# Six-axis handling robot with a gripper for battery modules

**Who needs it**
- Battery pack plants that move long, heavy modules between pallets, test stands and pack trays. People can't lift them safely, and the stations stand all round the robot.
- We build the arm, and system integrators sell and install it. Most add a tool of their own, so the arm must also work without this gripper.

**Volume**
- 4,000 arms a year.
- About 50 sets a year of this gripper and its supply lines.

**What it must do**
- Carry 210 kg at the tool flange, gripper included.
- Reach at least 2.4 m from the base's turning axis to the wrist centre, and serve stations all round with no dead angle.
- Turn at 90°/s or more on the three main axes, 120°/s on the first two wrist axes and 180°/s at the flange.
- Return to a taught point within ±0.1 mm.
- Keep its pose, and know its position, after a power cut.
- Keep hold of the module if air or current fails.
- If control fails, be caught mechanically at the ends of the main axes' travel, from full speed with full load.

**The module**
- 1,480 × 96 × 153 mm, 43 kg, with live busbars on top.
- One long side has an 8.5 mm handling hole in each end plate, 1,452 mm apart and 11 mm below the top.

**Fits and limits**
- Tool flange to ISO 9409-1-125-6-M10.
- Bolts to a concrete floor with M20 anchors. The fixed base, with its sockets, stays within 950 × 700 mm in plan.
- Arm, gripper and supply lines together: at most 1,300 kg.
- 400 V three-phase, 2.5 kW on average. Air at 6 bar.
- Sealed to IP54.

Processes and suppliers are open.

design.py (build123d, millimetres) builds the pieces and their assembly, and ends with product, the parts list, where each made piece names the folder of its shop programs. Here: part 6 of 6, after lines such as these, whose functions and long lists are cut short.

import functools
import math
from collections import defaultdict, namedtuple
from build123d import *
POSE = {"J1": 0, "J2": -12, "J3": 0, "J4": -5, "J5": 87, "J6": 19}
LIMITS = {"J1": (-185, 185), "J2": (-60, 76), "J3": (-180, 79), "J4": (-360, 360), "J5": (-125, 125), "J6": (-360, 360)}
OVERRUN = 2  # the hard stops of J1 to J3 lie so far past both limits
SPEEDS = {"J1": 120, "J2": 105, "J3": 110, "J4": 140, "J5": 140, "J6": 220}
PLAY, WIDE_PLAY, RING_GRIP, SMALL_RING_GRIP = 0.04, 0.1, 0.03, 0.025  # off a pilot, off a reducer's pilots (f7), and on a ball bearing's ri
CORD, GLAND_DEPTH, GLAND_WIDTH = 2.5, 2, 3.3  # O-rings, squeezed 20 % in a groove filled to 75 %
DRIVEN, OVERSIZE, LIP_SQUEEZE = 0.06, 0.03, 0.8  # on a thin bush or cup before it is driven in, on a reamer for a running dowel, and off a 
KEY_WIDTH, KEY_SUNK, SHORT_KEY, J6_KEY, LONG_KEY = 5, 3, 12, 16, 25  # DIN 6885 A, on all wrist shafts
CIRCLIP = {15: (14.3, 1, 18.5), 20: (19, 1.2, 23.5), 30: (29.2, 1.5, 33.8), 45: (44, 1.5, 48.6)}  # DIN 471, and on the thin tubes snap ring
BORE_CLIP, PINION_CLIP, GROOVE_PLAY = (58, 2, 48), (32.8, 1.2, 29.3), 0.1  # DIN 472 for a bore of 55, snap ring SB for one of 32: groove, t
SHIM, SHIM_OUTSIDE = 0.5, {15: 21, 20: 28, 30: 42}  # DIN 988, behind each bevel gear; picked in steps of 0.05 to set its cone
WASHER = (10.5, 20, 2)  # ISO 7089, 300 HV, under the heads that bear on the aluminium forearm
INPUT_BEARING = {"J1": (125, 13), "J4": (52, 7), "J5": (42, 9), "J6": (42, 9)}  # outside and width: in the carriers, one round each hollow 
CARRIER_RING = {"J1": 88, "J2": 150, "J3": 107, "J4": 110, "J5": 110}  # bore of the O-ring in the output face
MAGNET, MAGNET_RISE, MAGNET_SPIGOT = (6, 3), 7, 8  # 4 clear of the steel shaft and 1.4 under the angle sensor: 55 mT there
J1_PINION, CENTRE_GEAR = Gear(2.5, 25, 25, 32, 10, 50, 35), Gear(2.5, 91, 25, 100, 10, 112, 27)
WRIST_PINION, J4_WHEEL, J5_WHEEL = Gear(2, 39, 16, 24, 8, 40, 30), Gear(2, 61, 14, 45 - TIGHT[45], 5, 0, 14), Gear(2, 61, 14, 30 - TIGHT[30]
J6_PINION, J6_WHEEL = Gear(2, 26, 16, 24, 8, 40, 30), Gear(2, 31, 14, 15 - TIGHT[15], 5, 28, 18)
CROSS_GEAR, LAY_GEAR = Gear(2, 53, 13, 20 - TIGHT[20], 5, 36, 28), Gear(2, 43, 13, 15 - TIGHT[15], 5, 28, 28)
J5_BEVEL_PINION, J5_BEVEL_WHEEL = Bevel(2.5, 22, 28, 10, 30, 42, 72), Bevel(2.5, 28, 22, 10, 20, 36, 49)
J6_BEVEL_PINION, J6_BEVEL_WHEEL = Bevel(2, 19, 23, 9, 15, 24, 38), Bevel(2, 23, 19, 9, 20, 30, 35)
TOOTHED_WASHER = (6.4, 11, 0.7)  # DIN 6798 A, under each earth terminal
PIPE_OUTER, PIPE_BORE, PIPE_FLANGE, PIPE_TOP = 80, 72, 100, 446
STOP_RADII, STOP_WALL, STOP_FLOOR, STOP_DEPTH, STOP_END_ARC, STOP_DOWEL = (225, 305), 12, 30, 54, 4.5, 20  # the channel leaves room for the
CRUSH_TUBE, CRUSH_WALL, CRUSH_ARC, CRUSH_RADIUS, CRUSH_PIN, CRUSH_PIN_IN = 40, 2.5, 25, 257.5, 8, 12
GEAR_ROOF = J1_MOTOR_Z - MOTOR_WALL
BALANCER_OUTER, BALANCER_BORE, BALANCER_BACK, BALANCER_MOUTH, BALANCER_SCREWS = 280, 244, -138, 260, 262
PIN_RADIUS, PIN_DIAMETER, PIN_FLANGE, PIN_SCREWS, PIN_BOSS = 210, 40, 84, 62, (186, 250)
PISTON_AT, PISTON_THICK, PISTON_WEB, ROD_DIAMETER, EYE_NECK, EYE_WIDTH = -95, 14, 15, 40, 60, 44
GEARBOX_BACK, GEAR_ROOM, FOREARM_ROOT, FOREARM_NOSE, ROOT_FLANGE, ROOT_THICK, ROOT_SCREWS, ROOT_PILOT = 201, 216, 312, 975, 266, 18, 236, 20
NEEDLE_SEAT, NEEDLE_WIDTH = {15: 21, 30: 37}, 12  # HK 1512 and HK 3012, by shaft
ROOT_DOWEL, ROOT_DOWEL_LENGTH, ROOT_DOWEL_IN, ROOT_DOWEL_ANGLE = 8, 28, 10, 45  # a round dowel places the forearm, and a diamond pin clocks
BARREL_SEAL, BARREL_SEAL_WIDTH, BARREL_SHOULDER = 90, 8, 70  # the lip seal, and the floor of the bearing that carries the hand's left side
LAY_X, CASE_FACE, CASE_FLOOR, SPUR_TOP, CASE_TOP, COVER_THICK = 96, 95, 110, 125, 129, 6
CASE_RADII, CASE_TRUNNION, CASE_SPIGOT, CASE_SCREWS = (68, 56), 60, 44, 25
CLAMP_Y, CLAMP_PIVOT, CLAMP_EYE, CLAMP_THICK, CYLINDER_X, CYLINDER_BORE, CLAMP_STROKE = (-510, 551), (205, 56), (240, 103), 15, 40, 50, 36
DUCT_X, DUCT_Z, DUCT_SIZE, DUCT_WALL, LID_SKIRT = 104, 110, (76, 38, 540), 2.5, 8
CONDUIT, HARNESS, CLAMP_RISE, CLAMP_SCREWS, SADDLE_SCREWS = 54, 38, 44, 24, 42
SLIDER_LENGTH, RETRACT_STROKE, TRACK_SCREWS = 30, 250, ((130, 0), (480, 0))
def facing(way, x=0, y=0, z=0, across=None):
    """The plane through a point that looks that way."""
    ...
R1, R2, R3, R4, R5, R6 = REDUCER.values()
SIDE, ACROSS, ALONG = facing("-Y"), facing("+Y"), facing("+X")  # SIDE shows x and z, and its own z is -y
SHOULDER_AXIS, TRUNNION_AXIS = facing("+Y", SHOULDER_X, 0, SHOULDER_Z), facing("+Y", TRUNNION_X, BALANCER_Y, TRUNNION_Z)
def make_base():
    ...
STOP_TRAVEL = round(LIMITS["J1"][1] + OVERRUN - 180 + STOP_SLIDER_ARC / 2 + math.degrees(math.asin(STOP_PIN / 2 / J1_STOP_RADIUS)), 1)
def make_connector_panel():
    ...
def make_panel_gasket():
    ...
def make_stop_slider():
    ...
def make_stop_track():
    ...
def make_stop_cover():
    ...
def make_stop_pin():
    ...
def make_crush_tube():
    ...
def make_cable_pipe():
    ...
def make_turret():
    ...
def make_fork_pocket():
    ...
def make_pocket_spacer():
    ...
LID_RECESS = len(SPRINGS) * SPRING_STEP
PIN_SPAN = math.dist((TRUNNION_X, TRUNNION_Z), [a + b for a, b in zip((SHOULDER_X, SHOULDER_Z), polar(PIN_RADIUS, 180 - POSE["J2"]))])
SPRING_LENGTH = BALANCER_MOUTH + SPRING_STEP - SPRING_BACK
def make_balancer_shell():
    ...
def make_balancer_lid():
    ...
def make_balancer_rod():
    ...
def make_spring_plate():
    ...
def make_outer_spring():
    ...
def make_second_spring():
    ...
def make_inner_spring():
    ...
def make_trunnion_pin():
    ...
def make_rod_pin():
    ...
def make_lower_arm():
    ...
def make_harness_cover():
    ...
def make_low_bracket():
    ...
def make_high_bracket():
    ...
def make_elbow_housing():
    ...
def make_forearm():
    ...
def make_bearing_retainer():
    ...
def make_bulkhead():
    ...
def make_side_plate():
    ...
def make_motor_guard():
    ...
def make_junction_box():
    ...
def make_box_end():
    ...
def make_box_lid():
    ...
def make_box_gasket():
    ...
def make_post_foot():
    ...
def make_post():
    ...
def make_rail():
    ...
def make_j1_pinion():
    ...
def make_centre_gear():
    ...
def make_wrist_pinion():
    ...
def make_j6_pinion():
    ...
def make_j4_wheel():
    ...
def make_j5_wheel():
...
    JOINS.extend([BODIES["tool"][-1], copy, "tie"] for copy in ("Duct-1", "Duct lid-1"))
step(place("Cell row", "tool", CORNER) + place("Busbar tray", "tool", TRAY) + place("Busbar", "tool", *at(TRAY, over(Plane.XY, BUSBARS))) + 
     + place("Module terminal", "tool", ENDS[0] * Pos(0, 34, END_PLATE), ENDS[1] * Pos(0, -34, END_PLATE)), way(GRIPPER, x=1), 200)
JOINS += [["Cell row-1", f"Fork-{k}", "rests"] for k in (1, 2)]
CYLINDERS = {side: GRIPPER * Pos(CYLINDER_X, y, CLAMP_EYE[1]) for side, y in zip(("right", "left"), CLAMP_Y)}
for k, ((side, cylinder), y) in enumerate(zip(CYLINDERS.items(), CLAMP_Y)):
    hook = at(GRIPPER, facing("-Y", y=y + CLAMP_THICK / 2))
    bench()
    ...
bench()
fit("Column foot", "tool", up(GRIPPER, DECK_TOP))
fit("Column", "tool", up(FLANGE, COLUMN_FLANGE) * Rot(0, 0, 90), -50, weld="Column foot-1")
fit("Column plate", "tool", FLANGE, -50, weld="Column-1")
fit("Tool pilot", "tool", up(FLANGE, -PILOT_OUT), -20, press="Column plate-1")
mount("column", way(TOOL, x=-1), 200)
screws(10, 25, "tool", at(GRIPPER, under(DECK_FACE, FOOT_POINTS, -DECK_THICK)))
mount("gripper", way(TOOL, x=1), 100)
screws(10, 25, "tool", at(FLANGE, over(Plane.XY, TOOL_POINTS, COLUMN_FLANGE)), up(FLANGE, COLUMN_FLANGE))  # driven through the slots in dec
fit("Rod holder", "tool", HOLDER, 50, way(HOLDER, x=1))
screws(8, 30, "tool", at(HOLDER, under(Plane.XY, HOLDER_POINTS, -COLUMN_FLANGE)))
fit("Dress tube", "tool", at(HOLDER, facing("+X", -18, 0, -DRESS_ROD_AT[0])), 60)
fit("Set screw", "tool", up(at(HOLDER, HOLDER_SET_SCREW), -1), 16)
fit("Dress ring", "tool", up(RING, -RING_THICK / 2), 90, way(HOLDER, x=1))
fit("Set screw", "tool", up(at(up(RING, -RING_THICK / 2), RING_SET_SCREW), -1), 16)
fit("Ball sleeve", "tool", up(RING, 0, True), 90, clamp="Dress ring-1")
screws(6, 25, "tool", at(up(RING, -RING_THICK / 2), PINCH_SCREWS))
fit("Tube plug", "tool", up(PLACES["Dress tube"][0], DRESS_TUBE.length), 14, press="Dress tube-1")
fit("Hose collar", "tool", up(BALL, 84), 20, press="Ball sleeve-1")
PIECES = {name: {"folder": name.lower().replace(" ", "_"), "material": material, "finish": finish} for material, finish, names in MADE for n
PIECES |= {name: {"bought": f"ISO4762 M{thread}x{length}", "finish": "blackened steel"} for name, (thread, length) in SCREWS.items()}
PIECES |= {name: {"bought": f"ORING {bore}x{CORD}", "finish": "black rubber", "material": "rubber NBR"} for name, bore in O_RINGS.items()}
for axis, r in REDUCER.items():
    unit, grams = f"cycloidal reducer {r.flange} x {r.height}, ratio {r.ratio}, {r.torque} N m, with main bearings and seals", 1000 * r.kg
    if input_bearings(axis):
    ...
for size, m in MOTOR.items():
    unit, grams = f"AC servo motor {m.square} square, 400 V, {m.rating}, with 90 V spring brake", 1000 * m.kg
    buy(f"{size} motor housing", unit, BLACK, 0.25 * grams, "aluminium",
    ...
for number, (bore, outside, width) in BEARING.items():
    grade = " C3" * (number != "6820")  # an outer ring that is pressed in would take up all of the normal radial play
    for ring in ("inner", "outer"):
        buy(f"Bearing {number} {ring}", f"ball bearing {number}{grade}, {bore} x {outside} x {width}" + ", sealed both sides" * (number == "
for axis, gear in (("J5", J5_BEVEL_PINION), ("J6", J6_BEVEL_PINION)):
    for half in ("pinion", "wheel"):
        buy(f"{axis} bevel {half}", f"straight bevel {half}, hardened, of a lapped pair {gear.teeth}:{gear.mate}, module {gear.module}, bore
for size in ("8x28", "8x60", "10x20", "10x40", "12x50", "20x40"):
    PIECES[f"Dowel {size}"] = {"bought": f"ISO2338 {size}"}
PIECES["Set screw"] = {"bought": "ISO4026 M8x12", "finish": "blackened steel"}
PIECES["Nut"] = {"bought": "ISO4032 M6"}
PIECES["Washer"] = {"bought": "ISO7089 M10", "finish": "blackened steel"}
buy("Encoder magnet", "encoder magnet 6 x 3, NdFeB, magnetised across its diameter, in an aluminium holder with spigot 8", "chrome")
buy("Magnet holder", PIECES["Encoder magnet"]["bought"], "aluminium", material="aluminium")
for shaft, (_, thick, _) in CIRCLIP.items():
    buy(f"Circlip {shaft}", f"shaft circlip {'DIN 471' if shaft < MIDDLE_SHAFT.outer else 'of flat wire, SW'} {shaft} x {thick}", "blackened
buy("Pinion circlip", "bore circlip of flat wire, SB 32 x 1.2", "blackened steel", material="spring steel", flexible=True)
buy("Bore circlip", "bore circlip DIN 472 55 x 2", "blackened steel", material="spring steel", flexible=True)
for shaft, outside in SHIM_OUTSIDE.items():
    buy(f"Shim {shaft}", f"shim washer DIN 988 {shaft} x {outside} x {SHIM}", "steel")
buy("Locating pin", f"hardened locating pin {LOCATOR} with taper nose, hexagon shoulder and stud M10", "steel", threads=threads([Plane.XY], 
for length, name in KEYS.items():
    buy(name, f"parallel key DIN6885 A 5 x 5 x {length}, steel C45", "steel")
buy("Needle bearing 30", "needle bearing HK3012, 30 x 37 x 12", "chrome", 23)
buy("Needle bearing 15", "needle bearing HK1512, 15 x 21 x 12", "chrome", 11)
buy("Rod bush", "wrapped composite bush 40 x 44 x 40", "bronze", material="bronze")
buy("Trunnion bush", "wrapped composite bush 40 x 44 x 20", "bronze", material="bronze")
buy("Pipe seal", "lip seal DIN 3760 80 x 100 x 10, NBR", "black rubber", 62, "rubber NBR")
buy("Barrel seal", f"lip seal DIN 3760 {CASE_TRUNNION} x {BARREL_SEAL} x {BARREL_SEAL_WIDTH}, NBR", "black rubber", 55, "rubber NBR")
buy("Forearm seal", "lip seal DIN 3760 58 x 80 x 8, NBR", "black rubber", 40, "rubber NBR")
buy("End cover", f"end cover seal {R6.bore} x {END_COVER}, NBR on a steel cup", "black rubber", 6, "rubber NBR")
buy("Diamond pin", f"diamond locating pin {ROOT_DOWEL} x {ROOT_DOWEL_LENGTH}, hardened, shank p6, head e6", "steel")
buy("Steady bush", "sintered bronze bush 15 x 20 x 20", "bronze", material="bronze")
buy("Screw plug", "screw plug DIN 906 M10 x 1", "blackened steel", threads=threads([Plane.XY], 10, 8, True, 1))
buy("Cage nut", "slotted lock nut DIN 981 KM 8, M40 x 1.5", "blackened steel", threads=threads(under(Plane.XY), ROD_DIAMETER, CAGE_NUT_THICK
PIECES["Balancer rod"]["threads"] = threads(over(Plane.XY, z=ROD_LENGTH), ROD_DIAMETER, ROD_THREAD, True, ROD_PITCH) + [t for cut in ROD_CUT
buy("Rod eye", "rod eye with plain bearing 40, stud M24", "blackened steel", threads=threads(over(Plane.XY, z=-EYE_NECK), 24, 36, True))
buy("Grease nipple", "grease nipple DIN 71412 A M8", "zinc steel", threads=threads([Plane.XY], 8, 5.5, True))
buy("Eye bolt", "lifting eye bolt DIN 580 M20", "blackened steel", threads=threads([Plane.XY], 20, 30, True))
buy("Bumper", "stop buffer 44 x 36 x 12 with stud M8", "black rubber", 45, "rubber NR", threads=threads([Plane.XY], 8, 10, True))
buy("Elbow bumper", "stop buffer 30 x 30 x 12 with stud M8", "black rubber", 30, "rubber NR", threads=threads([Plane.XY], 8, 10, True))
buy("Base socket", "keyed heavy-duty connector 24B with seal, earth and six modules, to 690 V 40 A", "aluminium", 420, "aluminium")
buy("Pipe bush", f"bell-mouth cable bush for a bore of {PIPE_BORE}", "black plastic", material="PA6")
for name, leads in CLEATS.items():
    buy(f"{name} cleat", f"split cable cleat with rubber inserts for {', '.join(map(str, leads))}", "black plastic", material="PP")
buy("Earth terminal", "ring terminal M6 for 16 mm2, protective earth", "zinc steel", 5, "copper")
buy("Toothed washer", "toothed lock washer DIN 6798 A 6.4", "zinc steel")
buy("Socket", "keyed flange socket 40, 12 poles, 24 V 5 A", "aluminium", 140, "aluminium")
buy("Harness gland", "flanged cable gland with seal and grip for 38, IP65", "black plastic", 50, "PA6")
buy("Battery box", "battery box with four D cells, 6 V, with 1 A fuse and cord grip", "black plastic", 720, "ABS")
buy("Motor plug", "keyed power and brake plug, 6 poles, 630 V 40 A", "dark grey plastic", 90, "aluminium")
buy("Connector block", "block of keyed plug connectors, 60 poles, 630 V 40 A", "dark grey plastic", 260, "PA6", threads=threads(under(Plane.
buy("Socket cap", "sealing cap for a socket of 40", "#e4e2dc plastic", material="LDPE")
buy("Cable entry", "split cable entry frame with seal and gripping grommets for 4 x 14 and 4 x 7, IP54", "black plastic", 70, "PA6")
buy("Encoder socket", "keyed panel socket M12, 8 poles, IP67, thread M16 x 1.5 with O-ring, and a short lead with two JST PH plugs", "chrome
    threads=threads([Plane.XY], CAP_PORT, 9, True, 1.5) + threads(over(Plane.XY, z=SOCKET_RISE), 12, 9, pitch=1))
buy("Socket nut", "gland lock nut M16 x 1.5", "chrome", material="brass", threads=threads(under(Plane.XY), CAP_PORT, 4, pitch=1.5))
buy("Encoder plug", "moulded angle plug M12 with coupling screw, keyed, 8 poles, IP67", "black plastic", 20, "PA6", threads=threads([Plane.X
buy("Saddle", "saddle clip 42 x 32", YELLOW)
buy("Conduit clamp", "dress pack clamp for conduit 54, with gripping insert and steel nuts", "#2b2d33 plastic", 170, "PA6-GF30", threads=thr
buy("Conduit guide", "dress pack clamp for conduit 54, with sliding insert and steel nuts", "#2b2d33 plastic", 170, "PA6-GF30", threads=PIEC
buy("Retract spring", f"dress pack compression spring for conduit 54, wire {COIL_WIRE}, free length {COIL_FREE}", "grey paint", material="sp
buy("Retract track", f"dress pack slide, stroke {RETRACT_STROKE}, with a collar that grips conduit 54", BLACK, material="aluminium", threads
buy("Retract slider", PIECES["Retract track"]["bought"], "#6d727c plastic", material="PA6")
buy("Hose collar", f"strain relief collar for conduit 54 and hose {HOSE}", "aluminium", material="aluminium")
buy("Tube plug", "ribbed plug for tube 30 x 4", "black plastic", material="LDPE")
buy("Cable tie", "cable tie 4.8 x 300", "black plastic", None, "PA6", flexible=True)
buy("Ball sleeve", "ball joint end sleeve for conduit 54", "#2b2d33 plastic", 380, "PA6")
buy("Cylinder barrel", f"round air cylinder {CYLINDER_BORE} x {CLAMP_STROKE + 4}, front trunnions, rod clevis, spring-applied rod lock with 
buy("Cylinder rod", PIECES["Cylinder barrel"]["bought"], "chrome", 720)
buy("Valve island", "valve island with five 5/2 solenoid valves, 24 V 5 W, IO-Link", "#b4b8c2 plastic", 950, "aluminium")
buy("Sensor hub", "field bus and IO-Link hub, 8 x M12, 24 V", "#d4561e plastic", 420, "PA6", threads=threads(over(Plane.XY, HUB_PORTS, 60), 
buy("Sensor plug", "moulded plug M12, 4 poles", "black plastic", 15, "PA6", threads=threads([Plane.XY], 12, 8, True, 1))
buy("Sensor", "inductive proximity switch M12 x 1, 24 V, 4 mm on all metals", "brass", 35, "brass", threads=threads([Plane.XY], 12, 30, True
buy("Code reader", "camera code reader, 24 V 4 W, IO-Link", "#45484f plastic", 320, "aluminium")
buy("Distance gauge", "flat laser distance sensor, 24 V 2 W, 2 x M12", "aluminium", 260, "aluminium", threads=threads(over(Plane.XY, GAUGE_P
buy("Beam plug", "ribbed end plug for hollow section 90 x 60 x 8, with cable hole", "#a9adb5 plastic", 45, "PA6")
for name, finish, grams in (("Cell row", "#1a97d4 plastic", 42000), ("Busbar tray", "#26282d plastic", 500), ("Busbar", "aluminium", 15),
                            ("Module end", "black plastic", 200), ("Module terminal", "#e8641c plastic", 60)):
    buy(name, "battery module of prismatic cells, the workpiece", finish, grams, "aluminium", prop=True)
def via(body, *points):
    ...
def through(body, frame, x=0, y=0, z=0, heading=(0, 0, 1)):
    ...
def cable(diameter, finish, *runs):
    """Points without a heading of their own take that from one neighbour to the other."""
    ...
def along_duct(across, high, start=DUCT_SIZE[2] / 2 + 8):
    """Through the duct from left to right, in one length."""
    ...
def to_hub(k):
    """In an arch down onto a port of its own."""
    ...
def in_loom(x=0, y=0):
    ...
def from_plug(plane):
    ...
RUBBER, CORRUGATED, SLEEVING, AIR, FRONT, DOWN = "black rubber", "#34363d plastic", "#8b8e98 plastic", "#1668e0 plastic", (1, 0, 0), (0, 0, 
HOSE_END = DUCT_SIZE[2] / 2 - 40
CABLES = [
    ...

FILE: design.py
    # The second takes field bus and 24 V from the hose, and runs the distance gauge, the code reader and both valve islands
    *[cable(6, RUBBER, along_duct(11 + 10 * k, 26, HOSE_END), via("tool", (70, -385 - 20 * k, 170)), to_hub(9 - k)) for k in range(2)],
    *[cable(6, RUBBER, from_plug(plug), via("tool", (140, 765, 138 + 14 * k), (108 - 8 * k, 705, 60), (104 - 8 * k, 600, -6), (88 - 8 * k, 410, 20)), along_duct(-22 - 8 * k, 20),
            via("tool", (40, -400 + 20 * k, 160)), to_hub(10 + k)) for k, plug in enumerate(GAUGE_PLUGS)],
    cable(6, RUBBER, through("tool", at(GRIPPER, READER_SEAT), 0, -32, 30, (0, -1, 0)), in_loom()[2:], via("tool", (-20, -340, 180)), to_hub(12)),
    cable(6, RUBBER, through("tool", at(GRIPPER, VALVE_SEATS[0]), 52, -36, 84, FRONT), via("tool", (44, -335, 96)), to_hub(15)),
    cable(6, RUBBER, through("tool", at(GRIPPER, VALVE_SEATS[1]), 52, 36, 84, FRONT), via("tool", (44, 322, 96)), along_duct(-28, 9), via("tool", (58, -390, 135)), to_hub(14)),
    cable(8, AIR, along_duct(21, 15, HOSE_END), via("tool", (112, -335, 100), (56, -292, 56)), through("tool", at(GRIPPER, VALVE_SEATS[0]), 52, -18, 66, (-1, 0, 0))),
    cable(8, AIR, *[through("tool", GRIPPER, DUCT_X + x, HOSE_END + y, DUCT_Z + z, heading)
                    for x, y, z, heading in ((20, 0, 14, (0, -1, 0)), (-5, -26, 22, (-1, 0, 0)), (-30, 0, 31, (0, 1, 0)), (-30, 48, 31, (0, 1, 0)))],
          via("tool", (70, 335, 105), (50, 292, 56)), through("tool", at(GRIPPER, VALVE_SEATS[1]), 52, 18, 66, (-1, 0, 0))),
    *[cable(8, AIR, through(f"{name} cylinder", cylinder, x, -7 * side, 38, (0, -side, 0)), via("tool", *[(u, y - side * v, z) for u, v, z in bends], (48, 350 * side, 14 + 20 * k)),
            through("tool", at(GRIPPER, valve), 52, 36 * side, 30 + 20 * k, (-1, 0, 0)))
      for (name, cylinder), y, valve, side in zip(CYLINDERS.items(), CLAMP_Y, VALVE_SEATS, (-1, 1))
      for k, (x, bends) in enumerate(zip(CYLINDER_PORTS, ([(38, 70, 100)], [(-70, 48, 134), (10, 72, 100)])))],
    # Each rod lock's release line, from the island's next valve
    *[cable(6, AIR, through(f"{name} cylinder", cylinder, LOCK_PORT, -5 * side, 38, (0, -side, 0)), via("tool", (56, y - side * 70, 108), (68, 345 * side, 30)),
            through("tool", at(GRIPPER, valve), 52, 18 * side, 30, (-1, 0, 0)))
      for (name, cylinder), y, valve, side in zip(CYLINDERS.items(), CLAMP_Y, VALVE_SEATS, (-1, 1))],
]


def copies(name, piece):
    return [spot * piece for spot in PLACES[name]]


if __name__ == "__main__":
    assembly = Compound(children=[
        *copies("Base", make_base()),  # Base
        *copies("Cable pipe", make_cable_pipe()),  # Cable pipe
        *copies("Pipe bush", make_pipe_bush()),  # Pipe bush
        *copies("Base cleat", make_cleat("Base")),  # Base cleat
        *copies("Harness cleat", make_cleat("Harness")),  # Harness cleat
        *copies("Front cleat", make_cleat("Front")),  # Front cleat
        *copies("Rear cleat", make_cleat("Rear")),  # Rear cleat
        *copies("Stop track", make_stop_track()),  # Stop track
        *copies("Stop slider", make_stop_slider()),  # Stop slider
        *copies("Crush tube", make_crush_tube()),  # Crush tube
        *copies("Stop cover", make_stop_cover()),  # Stop cover
        *copies("Dowel 20x40", sleeve(0, STOP_DOWEL, 40)),  # Dowel 20x40
        *copies("Dowel 8x60", sleeve(0, CRUSH_PIN, 60)),  # Dowel 8x60
        *copies("Stop pin", make_stop_pin()),  # Stop pin
        *copies("Panel gasket", make_panel_gasket()),  # Panel gasket
        *copies("J1 reducer case", make_reducer_case("J1")),  # J1 reducer case
        *copies("J1 reducer seal", make_reducer_seal("J1")),  # J1 reducer seal
        *copies("J1 case O-ring", make_o_ring(R1.body - 2 * GLAND_DEPTH)),  # J1 case O-ring
        *copies("J1 carrier O-ring", make_o_ring(CARRIER_RING["J1"])),  # J1 carrier O-ring
        *copies("J1 input bearing", sleeve(CENTRE_GEAR.bore + PLAY, *INPUT_BEARING["J1"])),  # J1 input bearing
        *copies("J1 reducer carrier", make_reducer_carrier("J1")),  # J1 reducer carrier
        *copies("J1 main bearing", make_reducer_bearing("J1")),  # J1 main bearing
        *copies("J1 cycloid disc", make_reducer_disc("J1")),  # J1 cycloid disc
        *copies("J1 crankshaft", make_reducer_crank("J1")),  # J1 crankshaft
        *copies("J1 input gear", make_reducer_input("J1")),  # J1 input gear
        *copies("Centre gear", make_centre_gear()),  # Centre gear
        *copies("Bearing 6820 inner", make_bearing_ring("6820", inner=True)),  # Bearing 6820 inner
        *copies("Bearing 6820 outer", make_bearing_ring("6820", inner=False)),  # Bearing 6820 outer
        *copies("Connector panel", make_connector_panel()),  # Connector panel
        *copies("Base socket", make_base_socket()),  # Base socket
        *copies("Battery box", make_battery_box()),  # Battery box
        *copies("Toothed washer", sleeve(*TOOTHED_WASHER)),  # Toothed washer
        *copies("Earth terminal", make_earth_terminal()),  # Earth terminal
        *copies("Nut", make_nut()),  # Nut
        *copies("Eye bolt", make_eye_bolt()),  # Eye bolt
        *copies("Turret", make_turret()),  # Turret
        *copies("Pipe seal", make_shaft_seal(PIPE_OUTER, 100, 10)),  # Pipe seal
        *copies("Grease nipple", make_grease_nipple()),  # Grease nipple
        *copies("O-ring 110", make_o_ring(110)),  # O-ring 110
        *copies("Main motor housing", make_motor_housing("Main")),  # Main motor housing
        *copies("Main motor rotor", make_motor_rotor("Main")),  # Main motor rotor
        *copies("Main motor stator", make_motor_stator("Main")),  # Main motor stator
        *copies("Main motor brake", make_motor_brake("Main")),  # Main motor brake
        *copies("Main motor bearing", make_motor_bearing("Main")),  # Main motor bearing
        *copies("Magnet holder", make_magnet_holder()),  # Magnet holder
        *copies("Encoder magnet", sleeve(0, *MAGNET)),  # Encoder magnet
        *copies("Encoder board", make_encoder_board()),  # Encoder board
        *copies("O-ring 142", make_o_ring(142)),  # O-ring 142
        *copies("Main encoder cap", make_main_encoder_cap()),  # Main encoder cap
        *copies("Encoder socket", make_encoder_socket()),  # Encoder socket
        *copies("Socket nut", make_socket_nut()),  # Socket nut
        *copies("Encoder plug", make_encoder_plug()),  # Encoder plug
        *copies("J1 pinion", make_j1_pinion()),  # J1 pinion
        *copies("Main circlip", make_motor_circlip("Main")),  # Main circlip
        *copies("Motor plug", make_motor_plug()),  # Motor plug
        *copies("Bumper", make_bumper(44, 36)),  # Bumper
        *copies("Elbow bumper", make_bumper(30, 30)),  # Elbow bumper
        *copies("Fork pocket", make_fork_pocket()),  # Fork pocket
        *copies("Pocket spacer", make_pocket_spacer()),  # Pocket spacer
        *copies("Conduit clamp", make_conduit_clamp(CONDUIT)),  # Conduit clamp
        *copies("Conduit guide", make_conduit_clamp(CONDUIT + 4)),  # Conduit guide
        *copies("J2 reducer case", make_reducer_case("J2")),  # J2 reducer case
        *copies("J2 reducer seal", make_reducer_seal("J2")),  # J2 reducer seal
        *copies("J2 case O-ring", make_o_ring(R2.body - 2 * GLAND_DEPTH)),  # J2 case O-ring
        *copies("J2 carrier O-ring", make_o_ring(CARRIER_RING["J2"])),  # J2 carrier O-ring
        *copies("J2 reducer carrier", make_reducer_carrier("J2")),  # J2 reducer carrier
        *copies("J2 main bearing", make_reducer_bearing("J2")),  # J2 main bearing
        *copies("J2 cycloid disc", make_reducer_disc("J2")),  # J2 cycloid disc
        *copies("J2 crankshaft", make_reducer_crank("J2")),  # J2 crankshaft
        *copies("J2 input gear", make_reducer_input("J2")),  # J2 input gear
        *copies("Balancer lid", make_balancer_lid()),  # Balancer lid
        *copies("Rod bush", sleeve(ROD_DIAMETER + PLAY, ROD_DIAMETER + 4 + DRIVEN, 40)),  # Rod bush
        *copies("Cage nut", make_cage_nut()),  # Cage nut
        *copies("Balancer rod", make_balancer_rod()),  # Balancer rod
        *copies("Inner spring", make_inner_spring()),  # Inner spring
        *copies("Second spring", make_second_spring()),  # Second spring
        *copies("Outer spring", make_outer_spring()),  # Outer spring
        *copies("Spring plate", make_spring_plate()),  # Spring plate
        *copies("Balancer shell", make_balancer_shell()),  # Balancer shell
        *copies("Trunnion bush", sleeve(PIN_DIAMETER + PLAY, PIN_DIAMETER + 4 + DRIVEN, 20)),  # Trunnion bush
        *copies("Rod eye", make_rod_eye()),  # Rod eye
        *copies("Trunnion pin", make_trunnion_pin()),  # Trunnion pin
        *copies("Lower arm", make_lower_arm()),  # Lower arm
        *copies("Rod pin", make_rod_pin()),  # Rod pin
        *copies("Elbow housing", make_elbow_housing()),  # Elbow housing
        *copies("J3 reducer case", make_reducer_case("J3")),  # J3 reducer case
        *copies("J3 reducer seal", make_reducer_seal("J3")),  # J3 reducer seal
        *copies("J3 case O-ring", make_o_ring(R3.body - 2 * GLAND_DEPTH)),  # J3 case O-ring
        *copies("J3 carrier O-ring", make_o_ring(CARRIER_RING["J3"])),  # J3 carrier O-ring
        *copies("J3 reducer carrier", make_reducer_carrier("J3")),  # J3 reducer carrier
        *copies("J3 main bearing", make_reducer_bearing("J3")),  # J3 main bearing
        *copies("J3 cycloid disc", make_reducer_disc("J3")),  # J3 cycloid disc
        *copies("J3 crankshaft", make_reducer_crank("J3")),  # J3 crankshaft
        *copies("J3 input gear", make_reducer_input("J3")),  # J3 input gear
        *copies("Dowel 8x28", sleeve(0, ROOT_DOWEL, ROOT_DOWEL_LENGTH)),  # Dowel 8x28
        *copies("Diamond pin", make_diamond_pin()),  # Diamond pin
        *copies("O-ring 194", make_o_ring(194)),  # O-ring 194
        *copies("Forearm", make_forearm()),  # Forearm
        *copies("Screw plug", make_screw_plug()),  # Screw plug
        *copies("Bulkhead", make_bulkhead()),  # Bulkhead
        *copies("Forearm seal", make_shaft_seal(58, 80, 8)),  # Forearm seal
        *copies("Outer shaft", make_outer_shaft()),  # Outer shaft
        *copies("Key", make_key(SHORT_KEY)),  # Key
        *copies("J6 key", make_key(J6_KEY)),  # J6 key
        *copies("Long key", make_key(LONG_KEY)),  # Long key
        *copies("Circlip 15", make_circlip(*CIRCLIP[15])),  # Circlip 15
        *copies("Circlip 20", make_circlip(*CIRCLIP[20])),  # Circlip 20
        *copies("Circlip 30", make_circlip(*CIRCLIP[30])),  # Circlip 30
        *copies("Circlip 45", make_circlip(*CIRCLIP[45])),  # Circlip 45
        *copies("Bore circlip", make_circlip(*BORE_CLIP)),  # Bore circlip
        *copies("Pinion circlip", make_circlip(*PINION_CLIP)),  # Pinion circlip
        *copies("Shim 15", sleeve(15, SHIM_OUTSIDE[15], SHIM)),  # Shim 15
        *copies("Shim 20", sleeve(20, SHIM_OUTSIDE[20], SHIM)),  # Shim 20
        *copies("Shim 30", sleeve(30, SHIM_OUTSIDE[30], SHIM)),  # Shim 30
        *copies("Washer", sleeve(*WASHER)),  # Washer
        *copies("J4 reducer case", make_reducer_case("J4")),  # J4 reducer case
        *copies("J4 reducer seal", make_reducer_seal("J4")),  # J4 reducer seal
        *copies("J4 case O-ring", make_o_ring(R4.body - 2 * GLAND_DEPTH)),  # J4 case O-ring
        *copies("J4 carrier O-ring", make_o_ring(CARRIER_RING["J4"])),  # J4 carrier O-ring
        *copies("J4 reducer carrier", make_reducer_carrier("J4")),  # J4 reducer carrier
        *copies("J4 main bearing", make_reducer_bearing("J4")),  # J4 main bearing
        *copies("J4 cycloid disc", make_reducer_disc("J4")),  # J4 cycloid disc
        *copies("J4 crankshaft", make_reducer_crank("J4")),  # J4 crankshaft

        *copies("J4 input bearing", sleeve(R4.bore + PLAY, *INPUT_BEARING["J4"])),  # J4 input bearing
        *copies("J4 input gear", make_reducer_input("J4")),  # J4 input gear
        *copies("Bearing 6009 inner", make_bearing_ring("6009", inner=True)),  # Bearing 6009 inner
        *copies("Bearing 6009 outer", make_bearing_ring("6009", inner=False)),  # Bearing 6009 outer
        *copies("Bearing retainer", make_bearing_retainer()),  # Bearing retainer
        *copies("J4 wheel", make_j4_wheel()),  # J4 wheel
        *copies("Needle bearing 30", sleeve(30 + PLAY, OUTER_SEAT + DRIVEN, NEEDLE_WIDTH)),  # Needle bearing 30
        *copies("Middle shaft", make_middle_shaft()),  # Middle shaft
        *copies("Steady bush", sleeve(INNER_SHAFT.outer + WIDE_PLAY, 20, 20)),  # Steady bush
        *copies("Needle bearing 15", sleeve(15 + PLAY, NEEDLE_SEATS.size + DRIVEN, NEEDLE_WIDTH)),  # Needle bearing 15
        *copies("Bearing 6006 inner", make_bearing_ring("6006", inner=True)),  # Bearing 6006 inner
        *copies("Bearing 6006 outer", make_bearing_ring("6006", inner=False)),  # Bearing 6006 outer
        *copies("Bevel cartridge", make_bevel_cartridge()),  # Bevel cartridge
        *copies("J5 bevel pinion", make_bevel(J5_BEVEL_PINION)),  # J5 bevel pinion
        *copies("Inner shaft", make_inner_shaft()),  # Inner shaft
        *copies("J6 bevel pinion", make_bevel(J6_BEVEL_PINION)),  # J6 bevel pinion
        *copies("Wrist body", make_wrist_body()),  # Wrist body
        *copies("J5 wheel", make_j5_wheel()),  # J5 wheel
        *copies("J6 wheel", make_j6_wheel()),  # J6 wheel
        *copies("Bearing 6002 inner", make_bearing_ring("6002", inner=True)),  # Bearing 6002 inner
        *copies("Bearing 6002 outer", make_bearing_ring("6002", inner=False)),  # Bearing 6002 outer
        *copies("O-ring 105", make_o_ring(105)),  # O-ring 105
        *copies("Wrist motor housing", make_motor_housing("Wrist")),  # Wrist motor housing
        *copies("Wrist motor rotor", make_motor_rotor("Wrist")),  # Wrist motor rotor
        *copies("Wrist motor stator", make_motor_stator("Wrist")),  # Wrist motor stator
        *copies("Wrist motor brake", make_motor_brake("Wrist")),  # Wrist motor brake
        *copies("Wrist motor bearing", make_motor_bearing("Wrist")),  # Wrist motor bearing
        *copies("O-ring 96", make_o_ring(96)),  # O-ring 96
        *copies("Wrist encoder cap", make_wrist_encoder_cap()),  # Wrist encoder cap
        *copies("Wrist pinion", make_wrist_pinion()),  # Wrist pinion
        *copies("Wrist circlip", make_motor_circlip("Wrist")),  # Wrist circlip
        *copies("J6 pinion", make_j6_pinion()),  # J6 pinion
        *copies("J5 reducer case", make_reducer_case("J5")),  # J5 reducer case
        *copies("J5 reducer seal", make_reducer_seal("J5")),  # J5 reducer seal
        *copies("J5 case O-ring", make_o_ring(R5.body - 2 * GLAND_DEPTH)),  # J5 case O-ring
        *copies("J5 carrier O-ring", make_o_ring(CARRIER_RING["J5"])),  # J5 carrier O-ring
        *copies("J5 reducer carrier", make_reducer_carrier("J5")),  # J5 reducer carrier
        *copies("J5 main bearing", make_reducer_bearing("J5")),  # J5 main bearing
        *copies("J5 cycloid disc", make_reducer_disc("J5")),  # J5 cycloid disc
        *copies("J5 crankshaft", make_reducer_crank("J5")),  # J5 crankshaft
        *copies("J5 input gear", make_reducer_input("J5")),  # J5 input gear
        *copies("J5 input bearing", sleeve(R5.bore + PLAY, *INPUT_BEARING["J5"])),  # J5 input bearing
        *copies("J5 bevel wheel", make_bevel(J5_BEVEL_WHEEL)),  # J5 bevel wheel
        *copies("Tilt ring", make_tilt_ring()),  # Tilt ring
        *copies("Bearing 6912 inner", make_bearing_ring("6912", inner=True)),  # Bearing 6912 inner
        *copies("Bearing 6912 outer", make_bearing_ring("6912", inner=False)),  # Bearing 6912 outer
        *copies("Barrel seal", make_shaft_seal(CASE_TRUNNION, BARREL_SEAL, BARREL_SEAL_WIDTH)),  # Barrel seal
        *copies("J6 reducer case", make_reducer_case("J6")),  # J6 reducer case
        *copies("J6 reducer seal", make_reducer_seal("J6")),  # J6 reducer seal
        *copies("J6 case O-ring", make_o_ring(R6.body - 2 * GLAND_DEPTH)),  # J6 case O-ring
        *copies("J6 reducer carrier", make_reducer_carrier("J6")),  # J6 reducer carrier
        *copies("J6 main bearing", make_reducer_bearing("J6")),  # J6 main bearing
        *copies("J6 cycloid disc", make_reducer_disc("J6")),  # J6 cycloid disc
        *copies("J6 crankshaft", make_reducer_crank("J6")),  # J6 crankshaft
        *copies("J6 input gear", make_reducer_input("J6")),  # J6 input gear
        *copies("J6 input bearing", sleeve(R6.bore + PLAY, *INPUT_BEARING["J6"])),  # J6 input bearing
        *copies("J6 bevel wheel", make_bevel(J6_BEVEL_WHEEL)),  # J6 bevel wheel
        *copies("End cover", make_end_cover()),  # End cover
        *copies("Hand housing", make_hand_housing()),  # Hand housing
        *copies("Dowel 10x20", sleeve(0, 10, 20)),  # Dowel 10x20
        *copies("Wrist cheek", make_wrist_cheek()),  # Wrist cheek
        *copies("Gear case", make_gear_case()),  # Gear case
        *copies("Bearing 6004 inner", make_bearing_ring("6004", inner=True)),  # Bearing 6004 inner
        *copies("Bearing 6004 outer", make_bearing_ring("6004", inner=False)),  # Bearing 6004 outer
        *copies("Cross shaft", make_cross_shaft()),  # Cross shaft
        *copies("Lay shaft", make_lay_shaft()),  # Lay shaft
        *copies("Cross gear", make_cross_gear()),  # Cross gear
        *copies("Lay gear", make_lay_gear()),  # Lay gear
        *copies("Gasket", make_gasket()),  # Gasket
        *copies("Gear cover", make_gear_cover()),  # Gear cover
        *copies("Tool flange", make_tool_flange()),  # Tool flange
        *copies("Harness cover", make_harness_cover()),  # Harness cover
        *copies("Saddle", make_saddle()),  # Saddle
        *copies("Side plate", make_side_plate()),  # Side plate
        *copies("Motor guard", make_motor_guard()),  # Motor guard
        *copies("Junction box", make_junction_box()),  # Junction box
        *copies("Box end", make_box_end()),  # Box end
        *copies("Box gasket", make_box_gasket()),  # Box gasket
        *copies("Box lid", make_box_lid()),  # Box lid
        *copies("Cable entry", make_cable_entry()),  # Cable entry
        *copies("Connector block", make_connector_block()),  # Connector block
        *copies("Harness gland", make_harness_gland()),  # Harness gland
        *copies("Socket", make_socket()),  # Socket
        *copies("Socket cap", make_socket_cap()),  # Socket cap
        *copies("Low bracket", make_low_bracket()),  # Low bracket
        *copies("High bracket", make_high_bracket()),  # High bracket
        *copies("Post foot", make_post_foot()),  # Post foot
        *copies("Post", make_post()),  # Post
        *copies("Rail", make_rail()),  # Rail
        *copies("Retract track", make_retract_track()),  # Retract track
        *copies("Retract slider", make_retract_slider()),  # Retract slider
        *copies("Retract spring", make_retract_spring()),  # Retract spring
        *copies("Deck", make_deck()),  # Deck
        *copies("Beam", make_beam()),  # Beam
        *copies("Beam plug", make_beam_plug()),  # Beam plug
        *copies("Fork", make_fork()),  # Fork
        *copies("Buffer", make_buffer()),  # Buffer
        *copies("Pivot block", make_pivot_block()),  # Pivot block
        *copies("Valve island", make_valve_island()),  # Valve island
        *copies("Sensor hub", make_sensor_hub()),  # Sensor hub
        *copies("Code reader", make_code_reader()),  # Code reader
        *copies("Distance gauge", make_distance_gauge()),  # Distance gauge
        *copies("Duct post", make_duct_post()),  # Duct post
        *copies("Sensor plug", make_sensor_plug()),  # Sensor plug
        *copies("Sensor", make_sensor()),  # Sensor
        *copies("Locating pin", make_locating_pin()),  # Locating pin
        *copies("Hood", make_hood()),  # Hood
        *copies("Duct", make_duct()),  # Duct
        *copies("Duct lid", make_duct_lid()),  # Duct lid
        *copies("Cable tie", make_cable_tie()),  # Cable tie
        *copies("Clamp arm", make_clamp_arm()),  # Clamp arm
        *copies("Clamp pad", make_clamp_pad()),  # Clamp pad
        *copies("Dowel 12x50", sleeve(0, 12, 50)),  # Dowel 12x50
        *copies("Cylinder barrel", make_cylinder_barrel()),  # Cylinder barrel
        *copies("Cylinder rod", make_cylinder_rod()),  # Cylinder rod
        *copies("Dowel 10x40", sleeve(0, 10, 40)),  # Dowel 10x40
        *copies("Cylinder stand", make_cylinder_stand()),  # Cylinder stand
        *copies("Column foot", make_column_foot()),  # Column foot
        *copies("Column", make_column()),  # Column
        *copies("Column plate", make_column_plate()),  # Column plate
        *copies("Tool pilot", make_tool_pilot()),  # Tool pilot
        *copies("Rod holder", make_rod_holder()),  # Rod holder
        *copies("Dress tube", make_dress_tube()),  # Dress tube
        *copies("Set screw", make_set_screw()),  # Set screw
        *copies("Dress ring", make_dress_ring()),  # Dress ring
        *copies("Ball sleeve", make_ball_sleeve()),  # Ball sleeve
        *copies("Hose collar", make_hose_collar()),  # Hose collar
        *copies("Tube plug", make_tube_plug()),  # Tube plug
        *copies("Cell row", make_cell_row()),  # Cell row
        *copies("Busbar tray", make_busbar_tray()),  # Busbar tray
        *copies("Busbar", make_busbar()),  # Busbar
        *copies("Module end", make_module_end()),  # Module end
        *copies("Module terminal", make_module_terminal()),  # Module terminal
        *copies("Screw M3x6", make_screw(3, 6)),  # Screw M3x6
        *copies("Screw M4x8", make_screw(4, 8)),  # Screw M4x8
        *copies("Screw M4x10", make_screw(4, 10)),  # Screw M4x10
        *copies("Screw M4x20", make_screw(4, 20)),  # Screw M4x20
        *copies("Screw M5x10", make_screw(5, 10)),  # Screw M5x10
        *copies("Screw M5x12", make_screw(5, 12)),  # Screw M5x12
        *copies("Screw M5x16", make_screw(5, 16)),  # Screw M5x16
        *copies("Screw M6x10", make_screw(6, 10)),  # Screw M6x10
        *copies("Screw M6x12", make_screw(6, 12)),  # Screw M6x12
        *copies("Screw M6x16", make_screw(6, 16)),  # Screw M6x16
        *copies("Screw M6x20", make_screw(6, 20)),  # Screw M6x20
        *copies("Screw M6x25", make_screw(6, 25)),  # Screw M6x25
        *copies("Screw M6x40", make_screw(6, 40)),  # Screw M6x40
        *copies("Screw M8x8", make_screw(8, 8)),  # Screw M8x8
        *copies("Screw M8x16", make_screw(8, 16)),  # Screw M8x16
        *copies("Screw M8x20", make_screw(8, 20)),  # Screw M8x20
        *copies("Screw M8x25", make_screw(8, 25)),  # Screw M8x25
        *copies("Screw M8x30", make_screw(8, 30)),  # Screw M8x30
        *copies("Screw M8x35", make_screw(8, 35)),  # Screw M8x35
        *copies("Screw M8x40", make_screw(8, 40)),  # Screw M8x40
        *copies("Screw M8x45", make_screw(8, 45)),  # Screw M8x45
        *copies("Screw M8x50", make_screw(8, 50)),  # Screw M8x50
        *copies("Screw M10x25", make_screw(10, 25)),  # Screw M10x25
        *copies("Screw M10x40", make_screw(10, 40)),  # Screw M10x40
        *copies("Screw M12x25", make_screw(12, 25)),  # Screw M12x25
        *copies("Screw M12x35", make_screw(12, 35)),  # Screw M12x35
        *copies("Screw M12x50", make_screw(12, 50)),  # Screw M12x50
        *copies("Screw M12x65", make_screw(12, 65)),  # Screw M12x65
        *copies("Screw M12x70", make_screw(12, 70)),  # Screw M12x70
        *copies("Screw M12x90", make_screw(12, 90)),  # Screw M12x90
        *copies("Screw M16x60", make_screw(16, 60)),  # Screw M16x60
        *copies("Screw M16x120", make_screw(16, 120)),  # Screw M16x120
        *copies("Screw M20x50", make_screw(20, 50)),  # Screw M20x50
    ])

    def hinge(name, on, moves, frame, **more):
        return {"name": name, "type": "hinge", "on": on, "moves": moves, "at": point(frame), "axis": way(frame, z=1), **more}

    def main_axis(name, on, moves, frame):
        return hinge(name, on, moves, frame, range=[limit - POSE[name] for limit in LIMITS[name]])

    def hard_stops(axis, dog, *buffers):
        return [{"joint": axis, "at": limit + side * OVERRUN - POSE[axis], "between": [dog, buffer]} for limit, side, buffer in zip(LIMITS[axis], (-1, 1), buffers)]

    def couple(follows, drive, ratio, *between, **more):
        return {"follows": follows, "drive": drive, "ratio": ratio, "between": list(between), **more}

    def drive(axis, rated, peak):
        return {"joint": axis, "by": MOTORS[axis]["by"], "rated": rated, "peak": peak, "speed": SPEEDS[axis], "brake": True}

    product = {
        "name": "Six-axis industrial robot, 210 kg, with battery module gripper",
        "yearly": 4000,  # of the arm; gripper and dress pack are an integrator's, built in tens
        "pieces": PIECES,

        "bodies": dict(BODIES),
        "joins": JOINS,
        # The ranges are the bare robot's; with this dress ring the controller holds J5 and J6 off the places where it meets the J4 reducer
        "joints": [
            main_axis("J1", "base", "turret", up(J1, R1.height / 2)),
            main_axis("J2", "turret", "arm", up(J2, R2.height / 2, True)),
            main_axis("J3", "arm", "forearm", up(J3, R3.height / 2, True)),
            main_axis("J4", "forearm", "wrist", up(J4, R4.height / 2, True)),
            main_axis("J5", "wrist", "hand", up(J5, R5.height / 2, True)),
            main_axis("J6", "hand", "tool", up(J6, R6.height / 2, True)),
            *[hinge(f"{axis} motor", m["body"], f"{axis} rotor", up(m["frame"], -12)) for axis, m in MOTORS.items()],
            hinge("centre gear", "turret", "centre gear", up(TURRET, GEAR_ROOF)),
            hinge("outer shaft", "forearm", "outer shaft", up(SHAFTS, FOREARM_ROOT)),
            hinge("middle shaft", "forearm", "middle shaft", up(SHAFT["J4"], OUTER_SEAT_DEPTH - NEEDLE_WIDTH / 2)),
            hinge("inner shaft", "forearm", "inner shaft", up(SHAFTS, GEAR_ROOM - 4)),
            hinge("J5 input", "hand", "J5 input", up(J5, 10)),
            hinge("cross shaft", "hand", "cross shaft", up(CROSS, CASE_FLOOR - 6)),
            hinge("lay shaft", "hand", "lay shaft", up(LAY_APEX, CASE_FLOOR - 6)),
            hinge("J6 input", "hand", "J6 input", up(J6, 50)),
            hinge("stop slider", "base", "stop slider", up(J1_STOP, STOP_FLOOR + STOP_DEPTH / 2), range=[-STOP_TRAVEL, STOP_TRAVEL]),
            {**hinge("retractor", "forearm", "retractor", COIL), "type": "slide", "range": [0, RETRACT_STROKE]},
            hinge("balancer swing", "turret", "balancer", at(TURRET, TRUNNION_AXIS)),
            {**hinge("balancer stroke", "balancer", "balancer rod", up(BALANCER, BALANCER_MOUTH + LID_RECESS + 21)), "type": "slide", "range": [-6, 190]},
            *[joint for (side, cylinder), y in zip(CYLINDERS.items(), CLAMP_Y) for joint in (
                hinge(f"{side} clamp", "tool", f"{side} clamp", at(GRIPPER, facing("+Y", CLAMP_PIVOT[0], y, CLAMP_PIVOT[1]))),
                hinge(f"{side} cylinder", "tool", f"{side} cylinder", at(cylinder, ACROSS)),
                {**hinge(f"{side} piston", f"{side} cylinder", f"{side} piston", at(cylinder, ALONG)), "type": "slide", "range": [-CLAMP_STROKE, 0]})],
        ],
        "followers": [{"joint": "stop slider", "between": ["Stop slider-1", "Stop pin-1"], "pushed": True}],
        "stops": [*hard_stops("J2", "Lower arm-1", "Bumper-1", "Bumper-2"), *hard_stops("J3", "Elbow housing-1", "Elbow bumper-2", "Elbow bumper-1"),
                  *[{"joint": "stop slider", "at": side * STOP_TRAVEL, "between": ["Stop slider-1", f"Crush tube-{k}"]} for k, side in enumerate((-1, 1), 1)],
                  *[{"joint": "retractor", "at": end, "between": ["Retract slider-1", copy]} for end, copy in ((0, "Conduit guide-1"), (RETRACT_STROKE, "Retract track-1"))]],
        "loops": [{"between": ["balancer rod", "arm"], "at": point(BALANCER, z=PIN_SPAN), "axis": way(ARM, y=1)},
                  *[{"between": [f"{side} piston", f"{side} clamp"], "at": point(cylinder, ROD_REACH), "axis": way(GRIPPER, y=1)} for side, cylinder in CYLINDERS.items()]],
        # The controller also turns the middle shaft by J4, and the inner shaft by J4 + 23/19 J5; these cross terms are left out
        "couples": [
            couple("centre gear", "J1", R1.ratio, "J1 input gear-1", "J1 reducer carrier-1", unit=True),
            couple("J1 motor", "centre gear", CENTRE_GEAR.teeth / J1_PINION.teeth, "J1 pinion-1", "Centre gear-1"),
            couple("J2 motor", "J2", R2.ratio, "J2 input gear-1", "J2 reducer carrier-1", unit=True),
            couple("J3 motor", "J3", -R3.ratio, "J3 input gear-1", "J3 reducer carrier-1", unit=True),
            couple("outer shaft", "J4", R4.ratio, "J4 input gear-1", "J4 reducer carrier-1", unit=True),
            couple("J4 motor", "outer shaft", -J4_WHEEL.teeth / WRIST_PINION.teeth, "Wrist pinion-1", "J4 wheel-1"),
            couple("J5 input", "J5", R5.ratio, "J5 input gear-1", "J5 crankshaft-1", unit=True),
            couple("middle shaft", "J5 input", J5_BEVEL_WHEEL.teeth / J5_BEVEL_WHEEL.mate * (1 - 1 / R5.ratio), "J5 bevel pinion-1", "J5 bevel wheel-1"),  # less the hand's own turn
            couple("J5 motor", "middle shaft", -J5_WHEEL.teeth / WRIST_PINION.teeth, "Wrist pinion-2", "J5 wheel-1"),
            couple("J6 input", "J6", -R6.ratio, "J6 input gear-1", "J6 reducer carrier-1", unit=True),
            couple("lay shaft", "J6 input", J6_BEVEL_WHEEL.teeth / J6_BEVEL_WHEEL.mate, "J6 bevel pinion-2", "J6 bevel wheel-1"),
            couple("cross shaft", "lay shaft", -LAY_GEAR.teeth / CROSS_GEAR.teeth, "Cross gear-1", "Lay gear-1"),
            couple("inner shaft", "cross shaft", J6_BEVEL_WHEEL.teeth / J6_BEVEL_WHEEL.mate, "J6 bevel pinion-1", "J6 bevel wheel-2"),
            couple("J6 motor", "inner shaft", -J6_WHEEL.teeth / J6_PINION.teeth, "J6 pinion-1", "J6 wheel-1"),
        ],
        # Rated: no more than motor x ratio x 0.85, nor than the reducer's rating; peak: 2.5 times the reducer's. Ratios 186, 221, 213, 158, 159 and 98.
        "drives": [drive("J1", 3100, 7750), drive("J2", 5400, 13500), drive("J3", 5300, 13250), drive("J4", 1360, 3400), drive("J5", 1360, 3400), drive("J6", 735, 1900),
                   *[{"joint": f"{side} piston", "by": [f"Cylinder barrel-{k}", f"Cylinder rod-{k}"], "rated": 990, "peak": 1180, "speed": 100, "brake": True}
                     for k, side in enumerate(CYLINDERS, 1)]],
        "springs": [*[{"copy": f"{name} spring-1", "from": ["balancer rod", point(spot)], "to": ["balancer", point(spot, z=SPRING_LENGTH)]} for name, spot in SPRING_SEATS.items()],
                    {"copy": "Retract spring-1", "from": ["retractor", point(COIL)], "to": ["forearm", point(COIL, z=COIL_LENGTH)]}],
        "tools": [{"on": "Tool flange-1", "at": point(TOOL), "payload_kg": 210}],
        # Rails, all from the cabinet through the base's two sockets: 400 V three-phase from the six servo amplifiers (J1 to J3 15 A rated, 40 A peak; J4 to J6 7 A, 20 A);
        # 90 V, 0.4 A a brake, from the brake outputs; 5 V, 0.05 A an encoder, backed by the 6 V battery box; 24 V, 2 A, for the tool socket.
        # Each motor and its brake hang on a 14 mm cable with a keyed plug, each encoder on a 7 mm cable to its amplifier's serial input; J1 and J2 branch off
        # above the cable pipe, J3 to J6 and the tool socket in the junction box. The cabinet fuses each rail, and its two-channel stop circuit opens the drives' contactors and drops the brakes.
        # The gripper's air at 6 bar and its cable for field bus and 24 V, 2 A, run from the signal socket through the cable pipe into the conduit, and end in plugs and push-in fittings.
        # A valve of its own frees each cylinder's rod lock for a stroke; without air or current the line vents and the lock keeps the clamp shut.
        # With the cabinet off, each encoder counts turns on 10 microamps from the battery.
        # Earth runs from both sockets to studs on panel and base, in the harness to studs on lower arm and junction box, and in each motor's cable to its housing and so to its link.
        "cables": CABLES,
        # The dowels of these pairs carry J5's torque and the blow on J1's stop, so all are round, and their holes are reamed through both pieces
        "tolerances": {"together": [["Hand housing", "Wrist cheek"], ["Base", "Stop track"]]},
        "order": BENCHES[0],
        "show": [
            {"move": {"J1": 40, "J2": 20, "J3": -6, "J4": 5, "J5": -39, "J6": -19}, "seconds": 1.6},
            {"move": {"J2": 48, "J3": -2, "J5": -71}, "seconds": 1.1},
            {"move": {"right piston": -CLAMP_STROKE, "left piston": -CLAMP_STROKE}, "seconds": 0.6},
            {"move": {"right piston": 0, "left piston": 0}, "seconds": 0.6},
            {"move": {"J1": -25, "J2": 14, "J3": -20, "J4": 45, "J5": -30, "J6": -50, "retractor": 140}, "seconds": 1.8},
            {"move": {"J1": 0, "J2": 0, "J3": 0, "J4": 0, "J5": 0, "J6": 0, "retractor": 0}, "seconds": 1.3},
        ],
        "stands": False,
        "mounted": ["Base-1"],
        # 1,090 kg for the arm, and an estimated 70 kg for gripper, dress pack and fork pockets
        "spec": {"grams": 1160000, "volts": 400, "watts": 2500, "ip": 54, "mates": [["Tool flange-1", "PCD 125"]]},
    }
